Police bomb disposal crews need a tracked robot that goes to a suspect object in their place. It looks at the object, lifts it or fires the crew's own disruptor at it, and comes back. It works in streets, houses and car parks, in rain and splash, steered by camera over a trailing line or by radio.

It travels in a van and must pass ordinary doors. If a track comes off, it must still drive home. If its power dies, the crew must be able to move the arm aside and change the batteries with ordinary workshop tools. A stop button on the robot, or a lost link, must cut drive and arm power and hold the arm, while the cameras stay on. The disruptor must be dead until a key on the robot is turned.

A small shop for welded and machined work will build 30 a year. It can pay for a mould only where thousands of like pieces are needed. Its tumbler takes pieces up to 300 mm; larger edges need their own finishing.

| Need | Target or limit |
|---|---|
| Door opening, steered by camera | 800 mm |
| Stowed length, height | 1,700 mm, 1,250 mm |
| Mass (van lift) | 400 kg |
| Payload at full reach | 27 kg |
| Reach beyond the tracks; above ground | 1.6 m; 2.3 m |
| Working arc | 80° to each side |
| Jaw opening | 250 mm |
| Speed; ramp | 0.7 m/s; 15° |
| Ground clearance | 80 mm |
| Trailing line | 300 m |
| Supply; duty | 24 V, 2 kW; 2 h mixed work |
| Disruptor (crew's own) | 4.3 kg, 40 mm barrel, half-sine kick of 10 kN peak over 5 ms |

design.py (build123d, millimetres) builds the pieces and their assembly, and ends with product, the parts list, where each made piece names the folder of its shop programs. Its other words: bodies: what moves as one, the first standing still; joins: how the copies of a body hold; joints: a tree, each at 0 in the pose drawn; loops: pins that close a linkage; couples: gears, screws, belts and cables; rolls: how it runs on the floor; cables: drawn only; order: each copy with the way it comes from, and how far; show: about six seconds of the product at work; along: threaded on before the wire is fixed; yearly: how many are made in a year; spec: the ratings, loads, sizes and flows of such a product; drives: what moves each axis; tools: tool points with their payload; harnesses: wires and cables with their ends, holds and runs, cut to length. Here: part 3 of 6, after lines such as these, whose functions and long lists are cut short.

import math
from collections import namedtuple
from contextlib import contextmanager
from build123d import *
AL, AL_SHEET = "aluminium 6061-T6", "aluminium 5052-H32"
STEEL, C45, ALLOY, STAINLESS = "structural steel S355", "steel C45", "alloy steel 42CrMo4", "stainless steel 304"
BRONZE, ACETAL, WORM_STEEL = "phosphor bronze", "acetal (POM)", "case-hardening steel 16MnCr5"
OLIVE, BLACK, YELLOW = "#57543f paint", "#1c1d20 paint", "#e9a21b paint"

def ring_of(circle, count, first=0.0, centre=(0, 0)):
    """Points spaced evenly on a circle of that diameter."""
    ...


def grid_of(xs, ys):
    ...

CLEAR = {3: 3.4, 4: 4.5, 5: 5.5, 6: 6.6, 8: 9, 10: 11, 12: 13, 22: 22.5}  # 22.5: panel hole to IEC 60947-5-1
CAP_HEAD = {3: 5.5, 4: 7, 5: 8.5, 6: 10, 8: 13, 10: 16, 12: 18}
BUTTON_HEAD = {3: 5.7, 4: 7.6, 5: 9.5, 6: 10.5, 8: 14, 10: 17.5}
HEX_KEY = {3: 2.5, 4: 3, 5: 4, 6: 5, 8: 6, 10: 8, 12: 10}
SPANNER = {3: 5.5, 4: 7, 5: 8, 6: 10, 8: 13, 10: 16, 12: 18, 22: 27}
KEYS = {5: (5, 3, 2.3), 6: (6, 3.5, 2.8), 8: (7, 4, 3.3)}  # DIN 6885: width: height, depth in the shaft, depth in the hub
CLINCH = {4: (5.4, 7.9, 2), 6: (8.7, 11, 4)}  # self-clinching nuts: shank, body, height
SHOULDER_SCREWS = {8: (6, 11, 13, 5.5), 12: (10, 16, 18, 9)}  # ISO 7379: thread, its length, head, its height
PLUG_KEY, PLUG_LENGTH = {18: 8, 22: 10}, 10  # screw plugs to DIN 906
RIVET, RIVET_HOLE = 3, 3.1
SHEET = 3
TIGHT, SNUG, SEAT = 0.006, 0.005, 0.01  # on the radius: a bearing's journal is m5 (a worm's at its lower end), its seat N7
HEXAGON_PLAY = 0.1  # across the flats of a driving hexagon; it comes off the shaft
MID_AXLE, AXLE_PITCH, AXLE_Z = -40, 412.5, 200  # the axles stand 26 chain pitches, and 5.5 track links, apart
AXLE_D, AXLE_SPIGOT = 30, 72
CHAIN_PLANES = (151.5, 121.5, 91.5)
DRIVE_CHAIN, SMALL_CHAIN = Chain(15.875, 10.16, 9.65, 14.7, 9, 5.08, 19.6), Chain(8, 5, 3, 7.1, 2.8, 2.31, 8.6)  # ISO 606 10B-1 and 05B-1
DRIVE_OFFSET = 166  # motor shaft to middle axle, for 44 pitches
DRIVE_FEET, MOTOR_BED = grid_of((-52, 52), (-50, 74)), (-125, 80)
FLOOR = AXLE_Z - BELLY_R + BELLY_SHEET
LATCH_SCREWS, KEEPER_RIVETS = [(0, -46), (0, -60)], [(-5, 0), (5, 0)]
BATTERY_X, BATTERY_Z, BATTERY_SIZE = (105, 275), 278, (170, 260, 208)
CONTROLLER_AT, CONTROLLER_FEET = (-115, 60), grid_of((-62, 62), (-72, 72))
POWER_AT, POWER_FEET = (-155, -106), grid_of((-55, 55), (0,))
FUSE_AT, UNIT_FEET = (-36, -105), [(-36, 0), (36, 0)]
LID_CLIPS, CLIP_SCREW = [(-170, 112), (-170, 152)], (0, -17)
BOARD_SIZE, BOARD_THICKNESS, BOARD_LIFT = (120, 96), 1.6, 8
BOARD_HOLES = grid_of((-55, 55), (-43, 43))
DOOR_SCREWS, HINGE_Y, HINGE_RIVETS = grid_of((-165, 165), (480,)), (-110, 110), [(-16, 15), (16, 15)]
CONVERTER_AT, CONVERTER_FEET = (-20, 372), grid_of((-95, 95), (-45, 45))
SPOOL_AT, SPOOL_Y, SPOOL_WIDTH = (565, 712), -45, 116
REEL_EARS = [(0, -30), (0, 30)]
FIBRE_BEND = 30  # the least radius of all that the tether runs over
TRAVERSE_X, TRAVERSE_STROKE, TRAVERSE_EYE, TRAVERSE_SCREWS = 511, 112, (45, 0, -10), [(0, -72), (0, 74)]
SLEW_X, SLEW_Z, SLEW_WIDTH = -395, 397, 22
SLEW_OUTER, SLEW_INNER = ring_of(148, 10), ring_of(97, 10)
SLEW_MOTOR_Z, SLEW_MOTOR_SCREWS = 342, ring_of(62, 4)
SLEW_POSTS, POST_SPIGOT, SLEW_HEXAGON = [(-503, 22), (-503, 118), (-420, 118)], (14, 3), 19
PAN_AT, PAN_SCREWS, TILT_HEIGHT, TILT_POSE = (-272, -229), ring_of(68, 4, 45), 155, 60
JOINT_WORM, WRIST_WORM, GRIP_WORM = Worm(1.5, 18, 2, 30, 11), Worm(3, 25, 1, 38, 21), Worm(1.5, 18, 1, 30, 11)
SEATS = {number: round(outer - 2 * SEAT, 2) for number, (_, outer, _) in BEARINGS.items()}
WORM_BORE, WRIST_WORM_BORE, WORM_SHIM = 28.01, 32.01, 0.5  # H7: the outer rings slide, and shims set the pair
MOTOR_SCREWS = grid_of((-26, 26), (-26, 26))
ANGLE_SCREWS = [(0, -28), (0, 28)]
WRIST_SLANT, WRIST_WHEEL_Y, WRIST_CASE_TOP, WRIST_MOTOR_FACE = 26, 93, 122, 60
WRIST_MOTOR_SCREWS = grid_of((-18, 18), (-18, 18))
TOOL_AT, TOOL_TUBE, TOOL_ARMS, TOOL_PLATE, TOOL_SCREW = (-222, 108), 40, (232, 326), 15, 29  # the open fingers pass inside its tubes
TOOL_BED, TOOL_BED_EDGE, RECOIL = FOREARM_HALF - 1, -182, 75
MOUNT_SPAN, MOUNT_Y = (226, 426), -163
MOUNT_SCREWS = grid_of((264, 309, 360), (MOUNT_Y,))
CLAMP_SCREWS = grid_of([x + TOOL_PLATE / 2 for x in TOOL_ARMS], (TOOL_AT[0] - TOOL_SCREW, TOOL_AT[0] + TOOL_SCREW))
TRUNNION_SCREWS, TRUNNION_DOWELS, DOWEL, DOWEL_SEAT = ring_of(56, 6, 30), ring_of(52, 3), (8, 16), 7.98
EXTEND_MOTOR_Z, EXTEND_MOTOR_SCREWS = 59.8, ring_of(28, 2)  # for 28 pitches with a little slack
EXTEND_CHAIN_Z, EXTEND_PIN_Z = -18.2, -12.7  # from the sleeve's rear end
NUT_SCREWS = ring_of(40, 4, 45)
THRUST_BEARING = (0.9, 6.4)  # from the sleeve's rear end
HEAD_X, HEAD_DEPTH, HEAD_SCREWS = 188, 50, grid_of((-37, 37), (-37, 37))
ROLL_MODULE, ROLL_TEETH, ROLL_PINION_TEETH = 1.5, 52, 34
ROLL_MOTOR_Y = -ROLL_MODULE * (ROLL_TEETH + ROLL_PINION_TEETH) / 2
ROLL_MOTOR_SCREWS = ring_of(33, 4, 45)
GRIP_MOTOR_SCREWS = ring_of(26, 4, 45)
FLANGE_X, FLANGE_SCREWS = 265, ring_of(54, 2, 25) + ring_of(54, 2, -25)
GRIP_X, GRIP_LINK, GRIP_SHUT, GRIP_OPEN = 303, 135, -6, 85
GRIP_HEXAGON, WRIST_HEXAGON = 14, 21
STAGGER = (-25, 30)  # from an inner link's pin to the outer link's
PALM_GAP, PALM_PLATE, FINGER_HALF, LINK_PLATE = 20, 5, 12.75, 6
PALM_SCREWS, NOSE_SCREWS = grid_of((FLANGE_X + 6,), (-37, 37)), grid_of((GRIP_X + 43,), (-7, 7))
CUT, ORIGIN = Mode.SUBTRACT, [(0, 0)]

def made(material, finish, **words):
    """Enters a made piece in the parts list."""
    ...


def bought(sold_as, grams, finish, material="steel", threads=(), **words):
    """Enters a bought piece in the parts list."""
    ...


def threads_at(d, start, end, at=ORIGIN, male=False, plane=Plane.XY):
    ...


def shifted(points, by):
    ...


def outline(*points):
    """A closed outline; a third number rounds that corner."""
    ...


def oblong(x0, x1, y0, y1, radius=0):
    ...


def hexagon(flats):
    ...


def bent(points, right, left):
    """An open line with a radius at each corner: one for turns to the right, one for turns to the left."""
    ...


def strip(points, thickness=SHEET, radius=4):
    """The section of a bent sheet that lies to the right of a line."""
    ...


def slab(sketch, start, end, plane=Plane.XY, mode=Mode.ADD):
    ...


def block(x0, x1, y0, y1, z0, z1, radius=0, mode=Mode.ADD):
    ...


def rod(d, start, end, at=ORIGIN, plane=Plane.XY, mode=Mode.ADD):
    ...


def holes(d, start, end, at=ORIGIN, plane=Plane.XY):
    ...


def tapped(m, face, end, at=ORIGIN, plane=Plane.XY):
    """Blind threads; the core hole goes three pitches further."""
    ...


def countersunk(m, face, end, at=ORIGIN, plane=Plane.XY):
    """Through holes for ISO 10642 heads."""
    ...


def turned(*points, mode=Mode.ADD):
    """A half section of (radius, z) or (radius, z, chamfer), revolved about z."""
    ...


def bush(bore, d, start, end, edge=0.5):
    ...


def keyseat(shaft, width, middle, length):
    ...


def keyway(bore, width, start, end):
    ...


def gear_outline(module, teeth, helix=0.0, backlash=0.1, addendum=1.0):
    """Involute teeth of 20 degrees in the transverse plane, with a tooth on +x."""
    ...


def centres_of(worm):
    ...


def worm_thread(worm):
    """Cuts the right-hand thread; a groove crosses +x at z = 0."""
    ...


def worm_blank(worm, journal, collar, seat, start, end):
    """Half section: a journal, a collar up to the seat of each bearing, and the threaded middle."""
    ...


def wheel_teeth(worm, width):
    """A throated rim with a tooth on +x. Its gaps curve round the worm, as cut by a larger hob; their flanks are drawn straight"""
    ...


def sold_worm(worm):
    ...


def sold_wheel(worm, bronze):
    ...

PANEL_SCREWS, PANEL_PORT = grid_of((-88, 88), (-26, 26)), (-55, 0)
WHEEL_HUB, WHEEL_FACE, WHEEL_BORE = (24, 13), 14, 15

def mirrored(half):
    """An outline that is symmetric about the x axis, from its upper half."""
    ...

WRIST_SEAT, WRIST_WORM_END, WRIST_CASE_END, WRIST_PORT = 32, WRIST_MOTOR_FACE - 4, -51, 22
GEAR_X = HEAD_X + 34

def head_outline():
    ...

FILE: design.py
@made(AL, OLIVE)
def make_roll_case():
    motor = [(ROLL_MOTOR_Y, 0)]
    with BuildPart() as case:
        slab(head_outline(), HEAD_X, HEAD_X + HEAD_DEPTH)
        holes(54, HEAD_X, GEAR_X)
        holes(SEATS["6809"], HEAD_X, HEAD_X + 7)
        holes(SEATS["6809"], GEAR_X - 7, GEAR_X)
        holes(84, GEAR_X, HEAD_X + HEAD_DEPTH)
        holes(57, GEAR_X, HEAD_X + HEAD_DEPTH, motor)
        holes(42.2, HEAD_X, GEAR_X - 6, motor)
        holes(14, GEAR_X - 6, GEAR_X, motor)
        countersunk(4, GEAR_X, GEAR_X - 6, shifted(ROLL_MOTOR_SCREWS, motor[0]))
        holes(CLEAR[6], HEAD_X, HEAD_X + HEAD_DEPTH, HEAD_SCREWS)
    return case.part


SLIP_RING_SCREWS = [(0, -39), (0, 39)]


@made(AL, OLIVE)
def make_roll_lid():
    with BuildPart() as lid:
        slab(head_outline(), 0, SHEET)
        holes(49, 0, SHEET)
        holes(CLEAR[6], 0, SHEET, HEAD_SCREWS)
        holes(3, 0, SHEET, SLIP_RING_SCREWS)
    return lid.part


ROLL_GEAR_HUB, ROLL_FACE, ROLL_HEXAGON = 51, (1, 14), 10.1
LEAD_SLOT = (-5.5, 5.5, GEAR_X + 8, FLANGE_X - 11, 5)  # the slip ring's leads run along it as the ring is pushed on


@made(ALLOY, "blackened steel")
def make_roll_gear():
    with BuildPart() as gear:
        slab(gear_outline(ROLL_MODULE, ROLL_TEETH), *ROLL_FACE)
        rod(ROLL_GEAR_HUB, 0, 1)
        holes(45.12, 0, 14)
        keyway(45, 5, 0, 14)
    return gear.part


@made(ALLOY, "blackened steel")
def make_roll_pinion():
    with BuildPart() as pinion:
        slab(gear_outline(ROLL_MODULE, ROLL_PINION_TEETH), *ROLL_FACE)
        slab(hexagon(ROLL_HEXAGON), *ROLL_FACE, mode=CUT)
    return pinion.part


@made("stainless steel 303", "stainless steel")
def make_roll_spindle():
    r, back, groove, collar = 22.5 + TIGHT, HEAD_X - 5, HEAD_X - 1.85, FLANGE_X - 8
    with BuildPart() as spindle:
        turned((18.5, back, 0.5), (r, back, 0.5), (r, groove), (21.25, groove), (21.25, HEAD_X), (r, HEAD_X), (r, GEAR_X + 14), (24, GEAR_X + 14), (24, collar),
               (32, collar, 0.5), (32, FLANGE_X, 0.5), (7, FLANGE_X), (7, FLANGE_X - 5), (18.5, FLANGE_X - 5))  # groove to DIN 471
        keyseat(45, 5, GEAR_X + 7, 12)
        holes(6, collar, FLANGE_X, FLANGE_SCREWS)
        countersunk(3, FLANGE_X, FLANGE_X - 5, GRIP_MOTOR_SCREWS)
        slab(oblong(*LEAD_SLOT), -24, -10, Plane.YZ, CUT)
    return spindle.part


# ================================================================ J7: x runs along the tool, z is up
GRIP_Y = centres_of(GRIP_WORM)
GRIP_WORM_BLANK = worm_blank(GRIP_WORM, 12, 14, 26, -34, 42)
GRIP_CLOCKING = 90 / GRIP_WORM.teeth  # a quarter tooth, so that like wheels mesh on both sides of one thread
LINK_END = Vector(GRIP_LINK, 0).rotate(Axis.Z, GRIP_SHUT)
JAW = GRIP_Y + LINK_END.Y  # from a finger's inner pin to the middle plane
PAD, FINGER_TIP, GRIP_POINT = 3, 74, 47
JAW_LINE = shifted([(6, 0), (15, 0), (30, 8), (45, 0), (FINGER_TIP, 0)], (0, PAD - JAW + 0.05))  # with a vee that holds round things by their shape


@bought(sold_worm(GRIP_WORM), 95, "ground steel", WORM_STEEL)
def make_grip_worm():
    with BuildPart() as worm:
        turned(*GRIP_WORM_BLANK)
        block(-7, 7, -2.05, 2.05, 34, 42, mode=CUT)  # for the motor's tang
        worm_thread(GRIP_WORM)
    return worm.part


GRIP_SOCKET = ring_of(GRIP_HEXAGON / math.cos(math.pi / 6), 6, -GRIP_CLOCKING)

@bought(sold_wheel(GRIP_WORM, "CuAl10Fe5Ni5"), 185, "bronze", "bronze")
def make_grip_wheel():  # to DIN 3996 at full grip: 480 MPa on the flanks, of 660, and 38 in the roots, of 128
    with BuildPart() as wheel:
        wheel_teeth(GRIP_WORM, WHEEL_FACE)
        rod(WHEEL_HUB[0], -WHEEL_HUB[1], WHEEL_HUB[1])
        slab(outline(*GRIP_SOCKET), -WHEEL_HUB[1], WHEEL_HUB[1], mode=CUT)
    return wheel.part


@made(AL, OLIVE)
def make_palm_heel():
    with BuildPart() as heel:
        block(-46, 46, -PALM_GAP, PALM_GAP, 0, 12)
        holes(23, 0, 4)
        holes(SEATS["7001"], 4, 12)
        holes(CLEAR[6], 0, 12, FLANGE_SCREWS)
        holes(11, 5, 12, FLANGE_SCREWS)
        for end in (-1, 1):
            tapped(5, end * PALM_GAP, end * (PALM_GAP - 12), [(y, x - FLANGE_X) for x, y in PALM_SCREWS], Plane.XZ)
    return heel.part


@made(AL, OLIVE)
def make_palm_nose():
    with BuildPart() as nose:
        block(-16.5, 16.5, -PALM_GAP, PALM_GAP, 0, 23)
        holes(SEATS["7001"], 0, 8)  # takes the worm's thrust of 2.6 kN
        holes(23, 8, 9)
        for end in (-1, 1):
            tapped(5, end * PALM_GAP, end * (PALM_GAP - 12), [(y, x - GRIP_X - 26) for x, y in NOSE_SCREWS], Plane.XZ)
    return nose.part


@made("PA12", "dark grey plastic")
def make_mesh_cover():  # two of them shut the worm and both wheels in with their grease, between heel and nose
    wheels, top, room = [(0, -GRIP_Y), (0, GRIP_Y)], WHEEL_HUB[1] - 0.4, WHEEL_FACE / 2 + 0.8
    with BuildPart() as cover:
        with BuildSketch():
            SlotCenterToCenter(2 * GRIP_Y, 57, rotation=90)
        extrude(amount=top)
        block(-30, -26, -60, 60, 0, top, mode=CUT)
        block(26, 30, -16.8, 16.8, 0, top, mode=CUT)
        holes(51.4, 0, room, wheels)
        for _, y in wheels:
            block(-26, 0, y - 9, y + 9, 0, room, mode=CUT)
        holes(22.2, -26, 26, ORIGIN, Plane.YZ)
        holes(WHEEL_HUB[0] + 0.6, 0, top, wheels)
    return cover.part


@made(AL, "#7d7a66 paint")
def make_palm_plate():
    with BuildPart() as plate:
        slab(mirrored([(FLANGE_X, 75, 10), (292, 75, 12), (322, 46, 12), (332, 20, 8), (GRIP_X + 50, 17, 4)]), 0, PALM_PLATE)
        holes(12, 0, PALM_PLATE, grid_of((GRIP_X,), (-GRIP_Y, GRIP_Y)))
        holes(8.05, 0, PALM_PLATE, grid_of((GRIP_X + STAGGER[0],), (-GRIP_Y - STAGGER[1], GRIP_Y + STAGGER[1])))
        holes(CLEAR[5], 0, PALM_PLATE, PALM_SCREWS + NOSE_SCREWS)
    return plate.part


@made("stainless steel 303", "stainless steel")
def make_grip_shaft():
    shoulder, end = PALM_GAP - 1, PALM_GAP + PALM_PLATE
    with BuildPart() as shaft:
        turned((0, -end), (4.98, -end, 0.5), (4.98, end, 0.5), (0, end))
        slab(hexagon(GRIP_HEXAGON - HEXAGON_PLAY), -shoulder, shoulder)
    return shaft.part


def grip_link():
    with BuildSketch(mode=Mode.PRIVATE) as bar:
        with Locations((GRIP_LINK / 2, 0)):
            SlotCenterToCenter(GRIP_LINK, 18)
    slab(bar.sketch, 0, LINK_PLATE)
    holes(8.05, 0, LINK_PLATE, [(GRIP_LINK, 0)])


@made(STAINLESS, "#8b8a80 steel")
def make_inner_link():
    with BuildPart() as link:
        grip_link()
        rod(28, 0, LINK_PLATE)
        slab(hexagon(GRIP_HEXAGON), 0, LINK_PLATE, mode=CUT)
    return link.part


@made(STAINLESS, "#8b8a80 steel")
def make_outer_link():
    with BuildPart() as link:
        grip_link()
        holes(11, 0, LINK_PLATE)
    return link.part


@made(BRONZE, "bronze")
def make_link_spacer():
    with BuildPart() as spacer:
        end, collar = PALM_GAP - 0.1, WHEEL_HUB[1]
        turned((4.025, -end, 0.3), (5.525, -end, 0.3), (5.525, -collar), (8, -collar, 0.3), (8, collar, 0.3), (5.525, collar), (5.525, end, 0.3), (4.025, end, 0.3))
    return spacer.part


@made(AL, "#7d7a66 paint")
def make_finger():
    face, (x, y) = JAW_LINE[0][1], STAGGER
    with BuildPart() as finger:
        slab(outline((-10, face, 6), *bent(JAW_LINE, 4 + PAD, 4)[1:], (FINGER_TIP, face + 7, 2), (22, 14, 20), (x + 4, y + 12, 8), (x - 14, y + 2, 8)), -FINGER_HALF, FINGER_HALF)
        holes(8.05, -FINGER_HALF, FINGER_HALF, [(0, 0), STAGGER])
    return finger.part


@made("rubber NBR", "black rubber")
def make_finger_pad():
    with BuildPart() as pad:
        slab(strip(JAW_LINE, PAD), -12.5, 12.5)
    return pad.part


# ================================================================ standard parts
def make_cap_screw(m, length):
    with BuildPart() as screw:
        turned((0, -length), (m / 2, -length, 0.1 * m), (m / 2, 0), (CAP_HEAD[m] / 2, 0), (CAP_HEAD[m] / 2, m, 0.1 * m), (0, m))
        slab(hexagon(HEX_KEY[m]), 0.45 * m, m, mode=CUT)
    return screw.part


def make_button_screw(m, length):
    r = BUTTON_HEAD[m] / 2
    with BuildPart() as screw:
        turned((0, -length), (m / 2, -length, 0.1 * m), (m / 2, 0), (r, 0), (r, 0.1 * m), (0.8 * r, 0.36 * m), (0.48 * r, 0.55 * m), (0, 0.55 * m))
        slab(hexagon(0.62 * m), 0.15 * m, m, mode=CUT)
    return screw.part


def make_countersunk_screw(m, length):
    with BuildPart() as screw:
        turned((0, -length), (m / 2, -length, 0.1 * m), (m / 2, -0.62 * m), (1.12 * m, 0), (0, 0))
        slab(hexagon(0.62 * m), -0.4 * m, 0, mode=CUT)
    return screw.part


def make_wheel_bolt(m, length):
    with BuildPart() as bolt:
        rod(m, -length, 0)
        slab(hexagon(SPANNER[m]), 0, 7.5)
    return bolt.part


def make_set_screw(m, length):
    with BuildPart() as screw:
        turned((0, -length), (m / 2, -length, 0.15 * m), (m / 2, 0), (0, 0))
        slab(hexagon(m / 2), -0.5 * m, 0, mode=CUT)
    return screw.part


def make_shoulder_screw(d, length):
    m, thread, head, height = SHOULDER_SCREWS[d]
    with BuildPart() as screw:
        turned((0, -length - thread), (m / 2, -length - thread, 0.5), (m / 2, -length), (d / 2 - 0.02, -length), (d / 2 - 0.02, 0), (head / 2, 0), (head / 2, height, 0.5), (0, height))
        slab(hexagon(d / 2), height / 2, height, mode=CUT)
    return screw.part


def make_spring_pin(d, length):
    with BuildPart() as pin:
        bush(0.6 * d, d, -length, 0, 0.05 * d)
        block(-0.06 * d, 0.06 * d, -d, 0, -length, 0, mode=CUT)
    return pin.part


@bought("hardened dowel pin ISO 8734, 8 m6 x 16", 6, "ground steel")
def make_dowel():
    d, length = DOWEL
    with BuildPart() as pin:
        turned((0, -length), (d / 2 + TIGHT, -length, 0.6), (d / 2 + TIGHT, 0, 0.6), (0, 0))
    return pin.part


def make_screw_plug(m):  # drawn without its taper
    with BuildPart() as plug:
        turned((0, -PLUG_LENGTH), (m / 2, -PLUG_LENGTH, 0.9), (m / 2, 0, 0.9), (0, 0))
        slab(hexagon(PLUG_KEY[m]), -PLUG_LENGTH / 2, 0, mode=CUT)
    return plug.part


def make_clinch_nut(m):
    shank, body, height = CLINCH[m]
    with BuildPart() as nut:
        turned((m / 2, -0.9), (shank / 2, -0.9), (shank / 2, 0), (body / 2, 0), (body / 2, height), (m / 2, height))
    return nut.part


def make_washer(m):
    with BuildPart() as washer:
        bush(m + 0.3, 2 * m + 1, 0, 0.2 * m, 0.1)
    return washer.part


def make_lock_nut(m):
    flats, height = {5: (4.7, 6.2), 6: (5.2, 7), 8: (6.8, 9.2)}[m]
    with BuildPart() as nut:
        slab(hexagon(SPANNER[m]), 0, flats)
        turned((0, flats), (0.47 * SPANNER[m], flats), (0.4 * SPANNER[m], height), (0, height))
        holes(m, 0, height)
    return nut.part


def make_panel_nut(m):
    with BuildPart() as nut:
        slab(hexagon(SPANNER[m]), 0, 5)
        holes(m, 0, 5)
    return nut.part


def make_rivet(d, grip):
    with BuildPart() as rivet:
        turned((0, -grip - 0.6 * d), (0.5 * d, -grip - 0.45 * d), (0.875 * d, -grip), (d / 2, -grip), (d / 2, 0), (0.875 * d, 0), (0.5 * d, 0.45 * d), (0, 0.6 * d))
    return rivet.part


def make_standoff(m, length):
    with BuildPart() as post:
        slab(hexagon(SPANNER[m]), 0, length)
        rod(m, -m - 3, 0)
        holes(m, length - 2 * m, length)
    return post.part


def make_key(width, length):
    with BuildPart() as key:
        with BuildSketch():
            SlotOverall(length, width)
        extrude(amount=KEYS[width][0])
    return key.part


def raceway(r, width, depth):
    return [(r, 0.3 * width), (r - depth, 0.5 * width), (r, 0.7 * width)]


def make_inner_ring(bore, outer, width):
    r = bore / 2 + 0.175 * (outer - bore)
    with BuildPart() as ring:
        turned((bore / 2, 0, 0.3), (r, 0), *raceway(r, width, 0.06 * (outer - bore)), (r, width), (bore / 2, width, 0.3))
    return ring.part


def make_outer_ring(bore, outer, width):
    """With the rolling elements and shields, which stand back from the faces."""
    inside, race = bore / 2 + 0.175 * (outer - bore) + 0.05, outer / 2 - 0.15 * (outer - bore)
    with BuildPart() as ring:
        turned((inside, 0.5), (race, 0.5), (race, 0), (outer / 2, 0, 0.3), (outer / 2, width, 0.3), (race, width), (race, width - 0.5), (inside, width - 0.5),
               *raceway(inside, width, 0.06 * (outer - bore))[::-1])
    return ring.part


def make_shaft_seal(bore, outer, width):
    with BuildPart() as seal:
        turned((bore / 2, 1), (bore / 2 + 2, 1), (bore / 2 + 2, width - 1.5), (outer / 2 - 2, width - 1.5), (outer / 2 - 2, 0), (outer / 2, 0, 0.5), (outer / 2, width), (bore / 2 + 0.6, width))
    return seal.part


def make_flanged_bush(bore, outer, length):
    wall, flange = (outer - bore) / 2, {10: 18, 20: 30}[bore]
    with BuildPart() as sleeve:
        turned((bore / 2 + 0.02, wall - length), (outer / 2 + 0.02, wall - length, 0.3), (outer / 2 + 0.02, 0), (flange / 2, 0), (flange / 2, wall - 0.1), (bore / 2 + 0.02, wall - 0.1))
    return sleeve.part


def make_split_grommet(hole, wall, bore):
    r = hole / 2
    with BuildPart() as grommet:
        turned((bore / 2, -wall - 2), (r, -wall - 2), (r + 1, -wall), (r + 0.3, -wall), (r + 0.3, 0), (r + 3, 0), (r + 3, 2, 1), (bore / 2, 2, 0.5))
    return grommet.part


def make_magnet_ring(bore, outer, width):
    with BuildPart() as ring:
        bush(bore, outer, 0, width, 0.3)
    return ring.part


def make_shim(bore, outer, thickness):
    with BuildPart() as ring:
        rod(outer - 0.1, 0, thickness)
        holes(bore + 0.1, 0, thickness)
    return ring.part


@bought("penny washer M5 x 25", 5, "zinc steel")
def make_large_washer():
    with BuildPart() as washer:
        bush(5.3, 25, 0, 1.5, 0.2)
    return washer.part


@bought("PTFE-faced thrust washer 10 x 20 x 1.5", 3, "bronze")
def make_thrust_washer():
    with BuildPart() as washer:
        bush(10.2, 20, 0, 1.5, 0.2)
    return washer.part


BALL_THRUST = "thrust ball bearing F10-18M, 10 x 18 x 5.5"


@bought(BALL_THRUST, 3.5, "ground steel", "bearing steel")
def make_thrust_race():  # the housing washer, with the balls
    with BuildPart() as race:
        bush(10.2, 18, THRUST_BEARING[0], THRUST_BEARING[1] - 1.55, 0.2)
    return race.part


@bought(BALL_THRUST, 2, "ground steel", "bearing steel")
def make_thrust_collar():
    with BuildPart() as washer:
        bush(10, 17.8, THRUST_BEARING[1] - 1.5, THRUST_BEARING[1], 0.2)
    return washer.part


@bought("large washer ISO 7093, M8", 6, "zinc steel")
def make_tensioner_washer():
    with BuildPart() as washer:
        bush(8.4, 24, 0, 2, 0.2)
    return washer.part


@bought("external circlip DIN 471, 45 x 1.75", 8, "blackened steel", "spring steel", flexible=True)
def make_circlip():
    with BuildPart() as clip:
        rod(50, 0, 1.75, [(-1, 0)])
        block(20, 27, -8, 8, 0, 1.75, 2)  # lugs
        holes(42.5, 0, 1.75)
        holes(2.5, 0, 1.75, [(24, -5), (24, 5)])
        block(0, 30, -2, 2, 0, 2, mode=CUT)
    return clip.part


@bought("V-ring seal 128, NBR", 25, "black rubber", "rubber NBR")
def make_slew_seal():
    with BuildPart() as seal:
        turned((64, 6), (64, 1.5), (67, 0), (68.5, 0), (66.5, 2.5), (68.5, 3), (68.5, 6))
    return seal.part


@bought("eye bolt DIN 580, M12", 163, "zinc steel", threads=threads_at(12, 0, -20.5, male=True))
def make_towing_eye():
    with BuildPart() as eye:
        with Locations(Location((0, 0, 26), (90, 0, 0))):
            Torus(21, 6)
        holes(30, -2, 0)
        rod(30, 0, 10)
        rod(12, -20.5, 0)
    return eye.part


@bought("adjustable toggle latch with keeper, 70 long", 45, "zinc steel")
def make_latch():  # base, lever and loop are drawn as one, shut past centre
    with BuildPart() as latch:
        block(-11, 11, -67, -26, 0, 1.5)
        slab(outline((-72, 4), (-66, 1.5), (-26, 1.5), (-26, 12, 4), (-60, 10)), -9, 9, Plane.YZ)
        block(-5.5, 5.5, -66, -40, 1.5, 13, mode=CUT)
        for x in (-1, 1):
            rod(3, -9.5, 34, [(11.2 * x, 5)], Plane.XZ)
        rod(3.2, -13, 13, [(9.1, 5), (-33, 5)], Plane.YZ)
        holes(CLEAR[4], 0, 1.5, LATCH_SCREWS)
    return latch.part


@bought("keeper of a toggle latch", 3, "zinc steel")
def make_latch_keeper():
    with BuildPart() as keeper:
        slab(outline((-5, 0), (7.5, 0), (7.5, 7.5), (6, 7.5), (6, 1), (-5, 1)), -9.5, 9.5, Plane.YZ)
        holes(RIVET_HOLE, 0, 1, KEEPER_RIVETS)
    return keeper.part


HINGE_PIN_AT = [(-3.2, 2)]


@bought("stainless loose-pin butt hinge 50 x 40, leaf with two knuckles", 12, "stainless steel", STAINLESS)
def make_door_hinge():  # the door tilts as far as the fibre guide, and comes off when the two pins are drawn
    with BuildPart() as leaf:
        block(-25, 25, -1, 21, 0, 1)
        rod(6, -25, 25, HINGE_PIN_AT, Plane.YZ)
        block(-8.2, 8.2, -7, 1, -2, 6, mode=CUT)
        holes(3.1, -25, 25, HINGE_PIN_AT, Plane.YZ)
        holes(RIVET_HOLE, 0, 1, HINGE_RIVETS)
    return leaf.part


@bought("stainless loose-pin butt hinge 50 x 40, leaf with one knuckle", 10, "stainless steel", STAINLESS)
def make_hinge_leaf():
    with BuildPart() as leaf:
        block(-25, 25, -1, 0, -21, -1)
        block(-8, 8, -1, 0, -1, 1)
        rod(6, -8, 8, HINGE_PIN_AT, Plane.YZ)
        holes(2.98, -8, 8, HINGE_PIN_AT, Plane.YZ)
        holes(RIVET_HOLE, 0, 1, [(x, -y) for x, y in HINGE_RIVETS], Plane.XZ)
    return leaf.part


@bought("knurled stainless pin 3 x 50 of a loose-pin hinge", 3, "stainless steel", STAINLESS)
def make_hinge_pin():
    with BuildPart() as pin:
        turned((0, -50), (1.5, -50, 0.4), (1.5, 0), (2.2, 0), (2.2, 3, 0.5), (0, 3))
    return pin.part


# ================================================================ chains and sprockets
def pitch_radius(chain, teeth):
    return chain.pitch / 2 / math.sin(math.pi / teeth)


def sprocket(chain, teeth, bore, hub, length):
    """The teeth are centred on z = 0, with a roller's seat on +x; the hub hangs below."""
    r, seat, rim = pitch_radius(chain, teeth), 0.52 * chain.roller, []
    for k in range(teeth):
        spot = lambda x, y, step=0: Vector(r + x, y).rotate(Axis.Z, 360 * (k + step) / teeth)
        tip, foot = (0.55 * seat, 1.4 * seat), (-0.4 * seat, 0.917 * seat)
        rim += [Edge.make_line(spot(tip[0], -tip[1]), spot(foot[0], -foot[1])), Edge.make_three_point_arc(spot(foot[0], -foot[1]), spot(-seat, 0), spot(*foot)),
                Edge.make_line(spot(*foot), spot(*tip)), Edge.make_line(spot(*tip), spot(tip[0], -tip[1], 1))]
    slab(Face(Wire(rim)), -chain.tooth / 2, chain.tooth / 2)
    rod(hub, chain.tooth / 2 - length, 0)
    holes(bore, -length, length)
    if bore == AXLE_D:
        keyway(bore, 8, -length, length)


def chain_loop(chain, first, second, centres):
    """A closed chain round sprockets at the origin and at x = centres."""
    r1, r2 = pitch_radius(chain, first), pitch_radius(chain, second)
    lean = (r1 - r2) / centres
    near = [Vector(p) for p in ring_of(2 * r1, first) if p[0] < r1 * lean + 0.1]
    far = sorted((Vector(p) for p in ring_of(2 * r2, second, 0, (centres, 0)) if p[0] - centres > r2 * lean - 0.1), key=lambda p: p.Y)
    run = lambda a, b: [a + (b - a) * (k / n) for n in [round((b - a).length / chain.pitch)] for k in range(1, n)]
    pins = near + run(near[-1], far[0]) + far + run(far[-1], near[0])
    links = [(p, (p + q) / 2, (q - o).normalized().cross(Vector(0, 0, 1)), (q - p).normalized().cross(Vector(0, 0, 1))) for o, p, q in zip(pins[-1:] + pins[:-1], pins, pins[1:] + pins[:1])]
    edge = lambda s: Wire([Edge.make_three_point_arc(a[1] + a[3] * (0.38 * s), b[0] + b[2] * (0.5 * s), b[1] + b[3] * (0.38 * s)) for a, b in zip(links[-1:] + links[:-1], links)])
    plates, half = Face(edge(chain.plate), [edge(-chain.plate)]), chain.inside / 2
    for side in (-1, 1):
        slab(plates, side * half, side * (half + 0.18 * chain.pitch))
    rod(chain.roller, -half, half, pins)
    rod(chain.pin, -chain.width / 2, chain.width / 2, pins)


LINK_TEETH, MOTOR_TEETH, AXLE_TEETH, SMALL_TEETH = 16, 15, 30, 13
SPROCKET_LENGTH = 30


@bought("sprocket 10B-1, 16 teeth, bore 30, keyway 8", 600, "grey steel")
def make_link_sprocket():
    with BuildPart() as piece:
        sprocket(DRIVE_CHAIN, LINK_TEETH, AXLE_D, 58, SPROCKET_LENGTH)
    return piece.part


@bought("sprocket 10B-1, 15 teeth, bore 30, keyway 8", 520, "grey steel")
def make_motor_sprocket():
    with BuildPart() as piece:
        sprocket(DRIVE_CHAIN, MOTOR_TEETH, AXLE_D, 56, SPROCKET_LENGTH)
    return piece.part


@bought("sprocket 10B-1, 30 teeth, bore 30, keyway 8", 1700, "grey steel")
def make_axle_sprocket():
    with BuildPart() as piece:
        sprocket(DRIVE_CHAIN, AXLE_TEETH, AXLE_D, 75, SPROCKET_LENGTH)
    return piece.part


@bought("roller chain 10B-1, simplex, 68 pitches", 1030, "grey steel")
def make_link_chain():
    with BuildPart() as piece:
        chain_loop(DRIVE_CHAIN, LINK_TEETH, LINK_TEETH, AXLE_PITCH)
    return piece.part


@bought("roller chain 10B-1, simplex, 44 pitches", 670, "grey steel")
def make_motor_chain():
    with BuildPart() as piece:
        chain_loop(DRIVE_CHAIN, AXLE_TEETH, MOTOR_TEETH, DRIVE_OFFSET)
    return piece.part


@bought("roller chain 05B-1, simplex, 28 pitches", 40, "grey steel")
def make_extension_chain():
    with BuildPart() as piece:
        chain_loop(SMALL_CHAIN, SMALL_TEETH, SMALL_TEETH, EXTEND_MOTOR_Z)
    return piece.part


@bought("sprocket 05B-1, 13 teeth, bore 8, with cross hole 3", 30, "grey steel")
def make_extension_sprocket():
    with BuildPart() as piece:
        sprocket(SMALL_CHAIN, SMALL_TEETH, 8, 22, 10)
        holes(3, -11, 11, [(0, EXTEND_CHAIN_Z - EXTEND_PIN_Z)], Plane.XZ)
    return piece.part


# ================================================================ motors: the face lies on z = 0, and the shaft points to -z
DRIVE_MOTOR = "DC gear motor 24 V 750 W, right-angle gearbox 30 to 1, 87 rpm, 70 N m, with spring brake and encoder"
SLEW_MOTOR = "worm gear motor 24 V 100 W, 400 to 1, 7.5 rpm, 72 N m, hexagon shaft, with spring brake and multi-turn absolute encoder"
SHOULDER_MOTOR = "DC motor 24 V 300 W, 3000 rpm, 0.96 N m, with spring brake and latching hand release"
ELBOW_MOTOR = "DC motor 24 V 200 W, 3000 rpm, 0.64 N m, with bevel head 1 to 1 and spring brake"
WRIST_MOTOR = "planetary gear motor 42 mm, 24 V 200 W, 82 rpm, 15 N m, with spring brake"
EXTENSION_MOTOR = "planetary gear motor 36 mm, 24 V 120 W, 300 rpm, 3 N m, encoder"
ROLL_MOTOR = "planetary gear motor 42 mm, 24 V 40 W, 12 rpm, 15 N m, with spring brake and encoder"
GRIP_MOTOR = "planetary gear motor 32 mm, 24 V 60 W, 60 rpm, 7 N m, with spring brake and encoder"
REEL_MOTOR = "worm gear motor 24 V 240 rpm, 0.6 N m, with encoder and a hysteresis slip clutch of 0.05 to 0.6 N m on its output"
TRAVERSE = "miniature lead screw slide, 115 stroke, 20 N, with 24 V gear motor, encoder and flared ceramic guide eye"
MOTOR_GLAND = (-60, 0, 10)
LEAD_SCREW, LEAD_SCREW_END = "lead screw Tr16x4 DIN 103 with machined ends and flanged bronze nut", 192


def tang(d, width, neck, tip):
    rod(d, -neck, 10)
    block(0.6 - d / 2, d / 2 - 0.6, -width / 2, width / 2, -tip, -neck)


def cross_hole():
    holes(3, -4, 4, [(0, EXTEND_PIN_Z)], Plane.XZ)


@bought(DRIVE_MOTOR, 15500, BLACK)
def make_drive_motor():  # stands on its feet, with the shaft along y
    foot = FLOOR + 15 - AXLE_Z
    with BuildPart() as motor:
        block(-66, 66, -62, 86, foot, foot + 12, 6)
        slab(outline((-60, foot + 12), (60, foot + 12), (60, 58, 12), (-60, 58, 40)), -62, 38, Plane.XZ)
        rod(104, 60, 250, [(8, 0)], Plane.YZ)
        rod(90, 250, 300, [(8, 0)], Plane.YZ)
        holes(40.1, -62, -20, ORIGIN, Plane.XZ)
        holes(48.1, -28, -20, ORIGIN, Plane.XZ)
        with BuildSketch(Plane.XY.offset(foot)):  # slots, by which its chain is set
            with Locations(*DRIVE_FEET):
                SlotCenterToCenter(6, CLEAR[10])
        extrude(amount=12, mode=CUT)
    return motor.part


@bought(DRIVE_MOTOR, 400, "bright steel", threads=threads_at(10, 95, 73))
def make_drive_motor_shaft():
    with BuildPart() as shaft:
        rod(AXLE_D, 20.1, 95)
        rod(40, 20.1, CHAIN_PLANES[2] + DRIVE_CHAIN.tooth / 2 - SPROCKET_LENGTH)  # the end washer clamps the sprocket against this shoulder
        rod(48, 20.1, 27.9)
        keyseat(AXLE_D, 8, 80, 25)
        holes(10, 73, 95)
    return shaft.part


@bought(SLEW_MOTOR, 3900, BLACK, threads=threads_at(6, 0, 12, SLEW_MOTOR_SCREWS))
def make_slew_motor():
    with BuildPart() as motor:
        rod(80, 0, 66)
        rod(36, -6, 0)
        rod(58, 20, 185, [(-20, 35)], Plane.YZ)
        holes(22.1, -6, 10.1)
        holes(6, 0, 12, SLEW_MOTOR_SCREWS)
    return motor.part


@bought(SLEW_MOTOR, 100, "bright steel", threads=threads_at(5, -39.5, -27))
def make_slew_motor_shaft():
    with BuildPart() as shaft:
        rod(22, -15, 10)
        rod(28, -15, -6.5)
        slab(hexagon(SLEW_HEXAGON - HEXAGON_PLAY), -39.5, -15)
        holes(5, -39.5, -27)
    return shaft.part


def joint_motor_flange():
    block(-31, 31, -31, 31, 0, 6, 3)
    rod(27.9, -14, 0)
    holes(CLEAR[5], 0, 6, MOTOR_SCREWS)
    holes(10.1, -14, 10.1)


@bought(SHOULDER_MOTOR, 3000, OLIVE)
def make_shoulder_motor():
    with BuildPart() as motor:
        turned((0, 6), (31, 6), (31, 145, 1), (28, 145), (28, 190, 3), (0, 190))
        block(-7, 7, -58, -20, 170, 175, 4)  # the brake's release lever hangs below the arm
        joint_motor_flange()
    return motor.part


@bought(ELBOW_MOTOR, 2700, BLACK)
def make_elbow_motor():
    with BuildPart() as motor:
        block(-20, 20, -36, 22, 6, 60, 4)
        rod(58, 36, 185, [(0, 37)], Plane.XZ)
        joint_motor_flange()
    return motor.part


@bought(SHOULDER_MOTOR, 26, "bright steel")
def make_shoulder_motor_shaft():
    with BuildPart() as shaft:
        tang(10, 4, 29.5, 37.5)
    return shaft.part


@bought(ELBOW_MOTOR, 26, "bright steel")
def make_elbow_motor_shaft():
    return make_shoulder_motor_shaft()


@bought(WRIST_MOTOR, 1100, BLACK)
def make_wrist_motor():
    with BuildPart() as motor:
        block(-22.5, 22.5, -22.5, 22.5, 0, 5, 3)
        turned((0, 5), (21, 5), (21, 65, 1), (20, 65), (20, 155, 2), (0, 155))
        bush(27, 31.9, WRIST_SEAT + 9 + WORM_SHIM - WRIST_MOTOR_FACE, 0, 0.2)
        holes(CLEAR[4], 0, 5, WRIST_MOTOR_SCREWS)
        holes(14.1, 0, 10.1)
    return motor.part


@bought(WRIST_MOTOR, 21, "bright steel")
def make_wrist_motor_shaft():
    with BuildPart() as shaft:
        tang(14, 5, 3.5, 13.5)
    return shaft.part


@bought(EXTENSION_MOTOR, 420, "grey steel", threads=threads_at(4, 0, 8, EXTEND_MOTOR_SCREWS))
def make_extension_motor():
    with BuildPart() as motor:
        turned((0, 0), (18, 0, 0.5), (18, 92, 2), (0, 92))
        holes(8.1, 0, 10.1)
        holes(4, 0, 8, EXTEND_MOTOR_SCREWS)
    return motor.part


@bought(EXTENSION_MOTOR, 12, "bright steel")
def make_extension_motor_shaft():
    with BuildPart() as shaft:
        rod(8, -19.5, 10)
        cross_hole()
    return shaft.part


@bought(LEAD_SCREW, 250, "bright steel", threads=threads_at(5, LEAD_SCREW_END, LEAD_SCREW_END - 12))
def make_lead_screw():
    with BuildPart() as screw:
        turned((0, -19.5), (4, -19.5), (4, -9.6), (5, -9.6), (5, THRUST_BEARING[1]), (8, THRUST_BEARING[1]), (8, LEAD_SCREW_END, 1.5), (0, LEAD_SCREW_END))
        holes(5, LEAD_SCREW_END - 12, LEAD_SCREW_END)
        cross_hole()
    return screw.part


@bought(LEAD_SCREW, 140, "bronze", "phosphor bronze")
def make_lead_nut():
    with BuildPart() as nut:
        rod(50, 0, 5)
        rod(26, -26, 0)
        holes(16.1, -26, 5)
        holes(CLEAR[5], 0, 5, NUT_SCREWS)
    return nut.part


@bought(ROLL_MOTOR, 850, OLIVE, threads=threads_at(4, 0, 8, ROLL_MOTOR_SCREWS))
def make_roll_motor():
    with BuildPart() as motor:
        turned((0, 0), (21, 0, 0.5), (21, 70, 1), (19, 70), (19, 145, 2), (0, 145))
        holes(12.1, 0, 10.1)
        holes(4, 0, 8, ROLL_MOTOR_SCREWS)
    return motor.part


@bought(ROLL_MOTOR, 25, "bright steel")
def make_roll_motor_shaft():
    with BuildPart() as shaft:
        rod(12, -7, 10)
        slab(hexagon(ROLL_HEXAGON - 0.1), -20, -7)
    return shaft.part


@bought(GRIP_MOTOR, 330, "grey steel", threads=threads_at(3, 0, 6, GRIP_MOTOR_SCREWS))
def make_grip_motor():
    with BuildPart() as motor:
        turned((0, 0), (16, 0, 0.5), (16, 48, 1), (13, 48), (13, 135, 1), (0, 135))
        holes(10.1, 0, 10.1)
        holes(3, 0, 6, GRIP_MOTOR_SCREWS)
    return motor.part


@bought(GRIP_MOTOR, 6, "bright steel")
def make_grip_motor_shaft():
    with BuildPart() as shaft:
        tang(10, 4, 0.5, 8.5)
    return shaft.part


def reel_ears():
    block(-9, 9, -36, 36, 0, 3, 4)
    holes(CLEAR[4], 0, 3, REEL_EARS)


@bought(REEL_MOTOR, 380, "grey steel")
def make_reel_motor():
    with BuildPart() as motor:
        reel_ears()
        rod(50, 0, 24)  # the clutch
        block(-22, 36, -20, 20, 24, 58, 5)
        rod(29, -80, -20, [(20, 41)], Plane.XZ)
        holes(10.1, 0, 10.1)
    return motor.part


@bought(REEL_MOTOR, 9, "bright steel")
def make_reel_motor_shaft():
    with BuildPart() as shaft:
        tang(10, 4, 0.5, 8.5)
    return shaft.part


@bought(TRAVERSE, 170, "black plastic", AL, threads_at(4, 0, -8, TRAVERSE_SCREWS))
def make_traverse_rail():  # hangs under the antenna plate
    end = TRAVERSE_STROKE / 2 + 9.5
    with BuildPart() as rail:
        block(-8, 9, -78, 102, -20, 0)
        block(-4, 5, -end, end, -17, -3, mode=CUT)
        block(5, 9, -end, end, -14, -6, mode=CUT)
        holes(4, -8, 0, TRAVERSE_SCREWS)
    return rail.part


@bought(TRAVERSE, 20, "aluminium", AL)
def make_traverse_carriage():
    with BuildSketch() as waist:
        add(oblong(0, 9, -17.5, 17.5))
        with Locations((FIBRE_BEND + 2, 0)):
            Circle(FIBRE_BEND, mode=CUT)
    with BuildPart() as carriage:
        block(-3.95, 4.95, -8, 8, -16.95, -3.05)
        block(4, TRAVERSE_EYE[0] - 8, -4, 4, -13, -7)
        with Locations(Pos(*TRAVERSE_EYE) * Rot(0, 45, 0)):  # flared at both ends to the fibre's least radius
            Cylinder(9, 34)
            add(Solid.revolve((Plane.XZ * waist.sketch).face(), 360, Axis.Z), mode=CUT)
    return carriage.part


# ================================================================ sensors, slip rings and the fibre
SLIP_RING, ROTARY_JOINT = "through-bore slip ring 48 x 70, 24 V, 2 circuits of 5 A and 6 of 1 A, with leads", "fibre optic rotary joint, one channel"


@bought("Hall read head M8, 5 V", 15, "nickel", threads=threads_at(8, 0, 20, male=True))
def make_read_head():
    with BuildPart() as head:
        rod(8, 0, 20)
        slab(hexagon(10), 20, 24)
    return head.part


@bought("magnetic angle sensor 5 V, absolute, 360 degrees", 25, "black plastic", "PA6")
def make_angle_sensor():
    with BuildPart() as sensor:
        block(-7, 7, -34, 34, 0, 3, 4)
        rod(40, 0, 14)
        holes(CLEAR[4], 0, 3, ANGLE_SCREWS)
    return sensor.part


@bought("diametric magnet 6 x 3", 0.6, "nickel")
def make_sensor_magnet():
    with BuildPart() as magnet:
        rod(6, 0, 3)
    return magnet.part


@bought(SLIP_RING, 70, "aluminium", AL)
def make_slip_ring_stator():
    with BuildPart() as stator:
        rod(70, 0, 15)
        block(-5, 5, -43, 43, 0, 2, 3)
        holes(56, 0, 15)
        holes(CLEAR[3], 0, 2, SLIP_RING_SCREWS)
    return stator.part


@bought(SLIP_RING, 25, "black plastic", "PA6")
def make_slip_ring_rotor():
    with BuildPart() as rotor:
        bush(48.15, 55.8, 0.5, 16, 0.2)
    return rotor.part


@bought(ROTARY_JOINT, 60, "stainless steel")
def make_rotary_joint():
    with BuildPart() as joint:
        reel_ears()
        turned((0, 0), (15, 0), (15, 8, 1), (9, 8), (9, 22, 1), (0, 22))
        holes(10.1, 0, 8.1)
    return joint.part


@bought(ROTARY_JOINT, 10, "stainless steel")
def make_rotary_joint_rotor():
    with BuildPart() as rotor:
        rod(10, -11.5, 8)
    return rotor.part


@bought("tactical fibre optic cable 1.6 mm, 365 m, as wound", 1100, "#e2582a plastic", "TPU")
def make_fibre_winding():
    with BuildPart() as winding:
        turned((39, -SPOOL_WIDTH / 2), *[(70 + 1.5 * (k % 2), SPOOL_WIDTH * (k / 20 - 0.5)) for k in range(21)], (39, SPOOL_WIDTH / 2))
    return winding.part


# ================================================================ supply and electronics
BATTERY_POLES, POLE_TOP, BATTERY_VENT = [(-55, -100), (-55, 100)], BATTERY_SIZE[2] - 15, (95, 0, 190)
POWER_POLES, POWER_TOP, POWER_SOCKET = grid_of((2, 34), (-25, 10)), 51, (-33, 22, 48)
CONTROLLER_POLES, UNIT_POLES = grid_of(range(-50, 51, 20), (-52,)), [(-16, 0), (16, 0)]


def terminals(at, top):
    """Hexagons 3 thick for the M6 terminals, with their upper faces at that top."""
    for point in at:
        slab(Pos(*point) * hexagon(14), top - 3, top)


@bought("sealed lead-acid battery 12 V 80 Ah, group 24, M6 terminals, central vent with hose elbow", 25500, "#3a3d42 plastic", "ABS")
def make_battery():
    x, y, z = BATTERY_SIZE
    with BuildPart() as battery:
        block(-x / 2, x / 2, -y / 2, y / 2, 0, z, 6)
        for px, py in BATTERY_POLES:
            block(px - 32, px + 30, py - 32, py + 32, z - 18, z, mode=CUT)
        terminals(BATTERY_POLES, POLE_TOP)
        block(x / 2, BATTERY_VENT[0] + 5, -5, 5, BATTERY_VENT[2], BATTERY_VENT[2] + 10)
    return battery.part


@bought("two-channel DC motor controller 24 V, 2 x 90 A, with brake outputs and RS-485", 1500, "aluminium", AL)
def make_traction_controller():
    with BuildPart() as unit:
        block(-70, 70, -80, 80, 0, 4, 4)
        block(-66, 66, -36, 62, 4, 42, 4)
        block(-66, 66, -62, -36, 4, 27)
        for x in range(-54, 55, 12):
            block(x - 3, x + 3, -36, 62, 34, 42, mode=CUT)
        terminals(CONTROLLER_POLES, 30)
        holes(CLEAR[5], 0, 4, CONTROLLER_FEET)
    return unit.part


def footed(width, height):
    block(-43, 43, -9, 9, 0, 4, 4)
    block(-29, 29, -width / 2, width / 2, 0, height, 6)
    holes(CLEAR[5], 0, 4, UNIT_FEET)


@bought("power distribution unit 24 V: contactor 250 A, outputs fused at 50 A and 5 A, charging input fused at 10 A", 700, "black plastic", "PA6")
def make_power_unit():
    with BuildPart() as unit:
        block(-62, 62, -9, 9, 0, 4, 4)
        block(-47, 47, -40, 44, 0, POWER_TOP - 3, 6)
        terminals(POWER_POLES, POWER_TOP)
        holes(CLEAR[5], 0, 4, POWER_FEET)
    return unit.part


@bought("slow bolt-down fuse 175 A 32 V in its holder", 120, "black plastic", "PA6")
def make_main_fuse():
    with BuildPart() as unit:
        footed(40, 24)
        terminals(UNIT_POLES, 27)
    return unit.part


@bought("fibre optic video and data converter 12 V 10 W", 1900, "aluminium", AL)
def make_fibre_converter():
    with BuildPart() as unit:
        block(-103, 103, -55, 55, 0, 4, 4)
        block(-86, 86, -55, 55, 4, 64, 4)
        holes(CLEAR[5], 0, 4, CONVERTER_FEET)
    return unit.part


@bought("data and video radio 12 V 8 W", 350, "aluminium", AL)
def make_radio():
    with BuildPart() as unit:
        footed(50, 40)
    return unit.part


@made("FR4", "green plastic")
def make_axis_board():
    with BuildPart() as board:
        block(-BOARD_SIZE[0] / 2, BOARD_SIZE[0] / 2, -BOARD_SIZE[1] / 2, BOARD_SIZE[1] / 2, 0, BOARD_THICKNESS)
        holes(3.2, 0, BOARD_THICKNESS, BOARD_HOLES)
    return board.part


@made("FR4", "green plastic")
def make_control_board():
    return make_axis_board()


# ================================================================ units that stand on a panel, on a hollow threaded neck
NECK, POTTING = {12: 22, 22: 16}, 28

def on_neck(sold_as, grams, finish, m, material=AL, more=()):
    return bought(sold_as, grams, finish, material, threads_at(m, 0, -NECK[m], male=True) + list(more))


def neck(m):
    rod(m, -NECK[m], 0)


def camera_body(width, height, length):
    neck(12)
    block(-width / 2, width / 2, -height / 2, height / 2, 0, length, 4)
    holes(0.6 * height, length - 6, length)
    rod(0.35 * height, length - 6, length - 3)


@on_neck("sealed colour camera 12 V 2 W, wide angle", 300, OLIVE, 12)
def make_drive_camera():
    with BuildPart() as camera:
        camera_body(58, 58, 80)
    return camera.part


@on_neck("sealed colour zoom camera 12 V 4 W", 750, OLIVE, 12)
def make_arm_camera():
    with BuildPart() as camera:
        camera_body(70, 62, 135)
    return camera.part


@on_neck("LED work lamp 12 V 12 W", 420, "#3c3f44 paint", 12)
def make_head_lamp():
    with BuildPart() as lamp:
        neck(12)
        block(-47, 47, -38, 38, 0, 44, 6)
        for y in range(-26, 27, 13):
            block(-40, 40, y - 5, y + 5, 41, 44, mode=CUT)
    return lamp.part


@on_neck("weatherproof speaker with amplifier and microphone, 12 V 5 W", 330, BLACK, 12)
def make_intercom():
    with BuildPart() as unit:
        neck(12)
        turned((0, 0), (38, 0, 3), (38, 28, 2), (0, 28))
        holes(6, 24, 28, ring_of(50, 12) + ring_of(26, 6))
    return unit.part


@on_neck("membrane breather plug M12", 12, OLIVE, 12)
def make_breather():  # two low in the hull's side and one at its highest point air it
    with BuildPart() as plug:
        neck(12)
        turned((0, 0), (9, 0), (9, 6, 1.5), (0, 6))
    return plug.part


@on_neck("bulkhead vent M12 with flame arrester, for a 6 mm hose", 20, OLIVE, 12, "brass")
def make_battery_vent():  # leads a battery's gas out of the hull
    with BuildPart() as vent:
        neck(12)
        slab(hexagon(17), 0, 6)
        holes(4, -NECK[12], 6)
    return vent.part


@on_neck("insulated binding post M12, sealed, 30 A", 25, "#c0281e plastic", 12, "PA6")
def make_binding_post():
    with BuildPart() as post:
        neck(12)
        turned((0, 0), (9, 0), (9, 6, 1), (3, 6), (3, 10), (8, 10, 1), (7, 26, 2), (0, 26))
    return post.part


@on_neck("domed rubber buffer 42 x 30, M12", 60, "black rubber", 12, "rubber NR")
def make_pod_buffer():
    with BuildPart() as buffer:
        neck(12)
        revolve(Plane.XZ * outline((0, 0), (21, 0), (21, 30, 18), (0, 30)), Axis.Z)
    return buffer.part


BEACON, BEACON_AXIS = "blue LED beacon 12 V 3 W on an angled foot", Pos(0, -4, 22) * Rot(-25, 0, 0)
BEACON_SCREWS = ring_of(88, 6, 30)


@on_neck(BEACON, 220, "black plastic", 12, "PA6")
def make_beacon_base():
    with BuildPart() as base:
        neck(12)
        rod(64, 0, 36)
        rod(82, 0, 52, plane=Plane(BEACON_AXIS))
        rod(12, 38, 52, BEACON_SCREWS, Plane(BEACON_AXIS))  # the lens's clamps, with their screw heads
        rod(7, 52, 55, BEACON_SCREWS, Plane(BEACON_AXIS))
    return base.part


@bought(BEACON, 60, "#1d5fbf plastic", "PC")
def make_beacon_lens():
    with BuildPart() as lens:
        revolve(Plane.XZ * outline((0, 52), (39, 52), (37, 88, 20), (0, 92)), Axis.Z)
    return lens.part


@on_neck("whip antenna 400 MHz, 265 long", 70, "#4c4a40 paint", 12, "steel")
def make_whip_antenna():
    with BuildPart() as whip:
        neck(12)
        turned((0, 0), (10, 0), (10, 8, 1), (5, 10), (4.5, 55), (0, 55))
        rod(5, 0, 218, plane=Plane(Pos(0, 0, 50) * Rot(0, 9, 0)))
    return whip.part


@on_neck("stub antenna 2.4 GHz, 165 long", 50, "black plastic", 12, "TPU")
def make_stub_antenna():
    with BuildPart() as stub:
        neck(12)
        turned((0, 0), (10, 0), (10, 8, 1), (6, 10), (5, 165, 2), (0, 165))
    return stub.part


@on_neck("emergency stop button 22 mm, 24 V 5 A, normally closed", 60, "#c0281e plastic", 22, "PA6")
def make_stop_button():
    with BuildPart() as button:
        neck(22)
        rod(20, -34, 0)
        turned((0, 0), (15, 0), (15, 8), (9, 8), (9, 16), (20, 16), (20, 28, 4), (0, 28))
    return button.part


@on_neck("key switch 22 mm, 24 V 5 A", 70, "chrome", 22, "zinc")
def make_key_switch():
    with BuildPart() as switch:
        neck(22)
        rod(20, -34, 0)
        turned((0, 0), (15, 0), (15, 9, 2), (0, 9))
        block(-1, 1, -10, 10, 9, 30)
    return switch.part


@on_neck("key switch 22 mm, changeover, 24 V 5 A, key free only at safe", 70, "chrome", 22, "zinc")
def make_arming_key():
    return make_key_switch()


@on_neck("battery isolator switch 32 V 250 A", 190, "black plastic", 22, "PA6")
def make_isolator():  # its body is inside the hull
    with BuildPart() as switch:
        neck(22)
        rod(56, 0, 30)
        terminals(UNIT_POLES, 33)
        block(-3, 3, -9.5, 9.5, -34, -NECK[22])
    return switch.part


@on_neck("sealed circular panel socket, keyed, 12 contacts, 13 A", 35, "#4c4a40 paint", 22, more=threads_at(22, 3, 15, male=True))
def make_panel_socket():
    with BuildPart() as socket:
        rod(22, -NECK[22], 15)
        rod(30, 0, 3)
        holes(17, 5, 15)
    return socket.part


@on_neck("sealed circular panel socket, keyed, 12 contacts, 13 A, with potting well", 45, "#4c4a40 paint", 22, more=threads_at(22, 3, 15, male=True))
def make_potted_socket():  # for the open upper arm: its solder cups are cast in polyurethane
    with BuildPart() as socket:
        add(make_panel_socket())
        rod(19, -POTTING, 0)
    return socket.part


@bought("sealed circular cable plug, keyed, 12 contacts, 13 A", 60, BLACK, AL, threads_at(22, 3, 15))
def make_straight_plug():
    with BuildPart() as plug:
        turned((11, 3), (14, 3, 1), (14, 22, 1), (12, 22), (11, 45), (0, 45), (0, 15.5), (11, 15.5))
    return plug.part


@bought("sealed circular cable plug with angled back shell, keyed, 12 contacts, 13 A", 75, BLACK, AL, threads_at(22, 3, 15))
def make_angled_plug():
    with BuildPart() as plug:
        turned((11, 3), (14, 3, 1), (14, 20, 1), (12, 20), (12, 45, 4), (0, 45), (0, 15.5), (11, 15.5))
        rod(21, 0, 26, [(0, 32)], Plane.YZ)
    return plug.part


@bought("screw cap for a sealed circular socket", 10, "#4c4a40 paint", AL, threads_at(22, 3, 15))
def make_socket_cap():
    with BuildPart() as cap:
        turned((11, 3), (14, 3, 1), (14, 18, 1), (0, 18), (0, 15.5), (11, 15.5))
    return cap.part


CONDUIT, CONDUIT_D, CLIP_HEIGHT, SADDLE_HEIGHT = "conduit 13", 18, 11.7, 4


@bought("rubber-lined P-clip 18, band 15, M6", 14, "#3c3f44 paint")
def make_cable_clip():
    with BuildPart() as clip:
        rod(2 * CLIP_HEIGHT, -7.5, 7.5, [(0, CLIP_HEIGHT)], Plane.YZ)
        block(-7.5, 7.5, -24.5, 2, 0, 2)
        holes(CONDUIT_D, -7.5, 7.5, [(0, CLIP_HEIGHT)], Plane.YZ)
        holes(CLEAR[6], 0, 2, [CLIP_SCREW])
    return clip.part


@bought("bonded saddle for cable ties, 10 x 16", 0.6, "black plastic", "PA6")
def make_tie_saddle():
    with BuildPart() as saddle:
        block(-5, 5, -8, 8, 0, 1, 1)
        block(-5, 5, -4, 4, 1, SADDLE_HEIGHT)
        block(-2.6, 2.6, -4, 4, 1, 2.8, mode=CUT)
    return saddle.part


TWIN_HOLES = {7: (-6, 0), 1.6: (7, 0)}


@bought("split grommet for two cables and a 32 hole", 10, "black rubber", "rubber EPDM")
def make_twin_grommet():
    with BuildPart() as grommet:
        turned((0, -9), (16.3, -9, 1), (16.3, 0), (19, 0), (19, 2, 1), (0, 2))
        for d, at in TWIN_HOLES.items():
            holes(d, -9, 2, [at])
    return grommet.part


@bought("sealed status display with keypad, 12 V 2 W", 380, "#5b6672 plastic", "PC")
def make_status_panel():
    with BuildPart() as panel:
        block(-96, 96, -36, 36, 0, 4, 5)
        block(-80, 80, -33, 33, 4, 10, 4)
        block(-72, 20, -26, 26, 9, 10, 2, CUT)
        rod(12, 10, 11.5, grid_of((38, 62), (-17, 0, 17)))
        holes(CLEAR[4], 0, 4, PANEL_SCREWS)
    return panel.part


# ================================================================ camera head and the arm's accessory
CAMERA_HEAD = "pan and tilt camera head with worm gear motors, zoom camera and lamp, 12 V 20 W"


@bought(CAMERA_HEAD, 350, OLIVE, AL)
def make_pan_base():
    with BuildPart() as base:
        turned((0, -12), (14.5, -12), (14.5, 0), (42, 0), (42, 5, 1), (27, 5), (27, 16), (15, 16), (15, 40), (0, 40))
        holes(CLEAR[5], 0, 5, PAN_SCREWS)
    return base.part


@bought(CAMERA_HEAD, 1500, OLIVE, AL)
def make_pan_yoke():
    post = outline((-22, 16.2), (22, 16.2), (22, TILT_HEIGHT + 22, 18), (-22, TILT_HEIGHT + 22, 18))
    with BuildPart() as yoke:
        rod(56, 16.2, 50)
        block(-17, 17, -54, 54, 16.2, 30)
        for side in (-1, 1):
            slab(post, side * 52.2, side * 64, Plane.XZ)
        slab(oblong(-9, 9, 45, 130, 4), 59, 64, Plane.XZ, CUT)
        rod(64, -75, -64, [(0, TILT_HEIGHT)], Plane.XZ)
        holes(30.2, 16, 40.2)
        holes(20.2, -58.2, 58.2, [(0, TILT_HEIGHT)], Plane.XZ)
    return yoke.part


@bought(CAMERA_HEAD, 1700, OLIVE, AL)
def make_zoom_camera():
    with BuildPart() as camera:
        slab(outline((-88, 54), (-76, -54), (60, -54, 4), (82, -32, 4), (82, 54, 4)), -52, 52, Plane.XZ)
        block(-90, -58, -48, 48, -50, 50, mode=CUT)
        rod(52, -66, -58, ORIGIN, Plane.YZ)
        rod(20, -58, 58, ORIGIN, Plane.XZ)
        block(25, 55, -6, 6, 54, 60)
        rod(34, 5, 68, [(0, 73)], Plane.YZ)
        with Locations(Location((79, 0, 58), (90, 0, 0))):  # the lamp's lead
            Torus(19, 3.5)
        holes(27, 5, 9, [(0, 73)], Plane.YZ)
    return camera.part


SIGHT_SCREWS = grid_of((-26, 26), (0,))
SIGHT_AT = (178, 0, 26)
RECOIL_MOUNT = "recoil mount for the accessory: guided slide with hydraulic buffer and 100 N return spring, stroke 75, 1.6 kN"
MOUNT_SLIDER = (MOUNT_SPAN[0] + 9 + RECOIL, MOUNT_SPAN[1] - 6)


@bought(RECOIL_MOUNT, 850, BLACK, AL, threads_at(8, TOOL_BED, TOOL_BED + 16, MOUNT_SCREWS))
def make_recoil_buffer():
    slot = (MOUNT_SLIDER[0] - RECOIL, MOUNT_SLIDER[1])
    with BuildPart() as housing:
        slab(oblong(MOUNT_Y - 15, MOUNT_Y + 15, TOOL_BED, TOOL_BED + 50, 2), *MOUNT_SPAN, Plane.YZ)
        block(*slot, MOUNT_Y - 9, MOUNT_Y + 9, TOOL_BED + 20, TOOL_BED + 45, mode=CUT)
        block(*slot, MOUNT_Y - 15, MOUNT_Y, TOOL_BED + 26, TOOL_BED + 39, mode=CUT)
        holes(8, TOOL_BED, TOOL_BED + 16, MOUNT_SCREWS)
    return housing.part


@bought(RECOIL_MOUNT, 600, BLACK, AL, threads_at(6, TOOL_AT[1] - 1, TOOL_AT[1] - 17, CLAMP_SCREWS))
def make_recoil_cradle():
    y, z = TOOL_AT
    with BuildPart() as cradle:
        block(*MOUNT_SLIDER, MOUNT_Y - 8.95, MOUNT_Y + 8.95, TOOL_BED + 20.05, TOOL_BED + 44.95)
        block(*MOUNT_SLIDER, y + 30, MOUNT_Y, TOOL_BED + 26.5, TOOL_BED + 38.5)
        block(TOOL_ARMS[0], MOUNT_SLIDER[1], y + 28, y + 43, z - 36, z - 8)
        for x in TOOL_ARMS:
            slab(outline((y - 40, z - 36, 10), (y + 43, z - 36), (y + 43, z - 1), (y - 40, z - 1)), x, x + TOOL_PLATE, Plane.YZ)
        holes(TOOL_TUBE, *MOUNT_SPAN, [TOOL_AT], Plane.YZ)
        holes(6, z - 17, z - 1, CLAMP_SCREWS)
    return cradle.part


@bought("twin-tube disruptor accessory, outline only", 4300, BLACK, threads=threads_at(5, 26, 14, shifted(SIGHT_SCREWS, SIGHT_AT)))
def make_disruptor():  # a solid envelope
    with BuildPart() as tool:
        rod(TOOL_TUBE, 15, 400, ORIGIN, Plane.YZ)
        rod(46, 15, 45, ORIGIN, Plane.YZ)
        slab(outline((70, -50, 6), (226, -50, 4), (226, 26, 4), (130, 26, 8), (70, 10, 8)), -23, 23, Plane.XZ)
        slab(oblong(253, 320, -34, 26, 4), -23, 23, Plane.XZ)
        slab(oblong(-21, 21, -38, 21, 12), 347, 640, Plane.YZ)
        rod(22, 640, 930, [(0, 7), (0, -21)], Plane.YZ)
        block(885, 900, -5, 5, -21, 28)
        rod(14, 15, 45, [(560, 5)], Plane.XZ)
        holes(5, 14, 26, shifted(SIGHT_SCREWS, SIGHT_AT))
    return tool.part


@bought("sighting camera 12 V 2 W", 320, BLACK, AL)
def make_sight_camera():
    with BuildPart() as camera:
        block(-34, 34, -14, 14, 0, 5, 3)
        block(-16, 16, -14, 40, 5, 20, 3)
        rod(40, -20, 85, [(28, 34)], Plane.YZ)
        holes(30, 80, 85, [(28, 34)], Plane.YZ)
        rod(18, 34, 62, [(20, 28)])
        holes(CLEAR[5], 0, 5, SIGHT_SCREWS)
    return camera.part


# ================================================================ slewing ring
SLEWING_RING = "crossed roller slewing ring RU124, 80 x 165 x 22, tapped inner ring"


@bought(SLEWING_RING, 1520, "blackened steel", "bearing steel")
def make_slewing_ring_outer():
    with BuildPart() as ring:
        turned((62.05, 0), (82.5, 0, 0.5), (82.5, SLEW_WIDTH, 0.5), (62.05, SLEW_WIDTH), *raceway(62.05, SLEW_WIDTH, 4)[::-1])
        holes(CLEAR[5], 0, SLEW_WIDTH, SLEW_OUTER)
        holes(9.5, SLEW_WIDTH - 5.4, SLEW_WIDTH, SLEW_OUTER)
    return ring.part
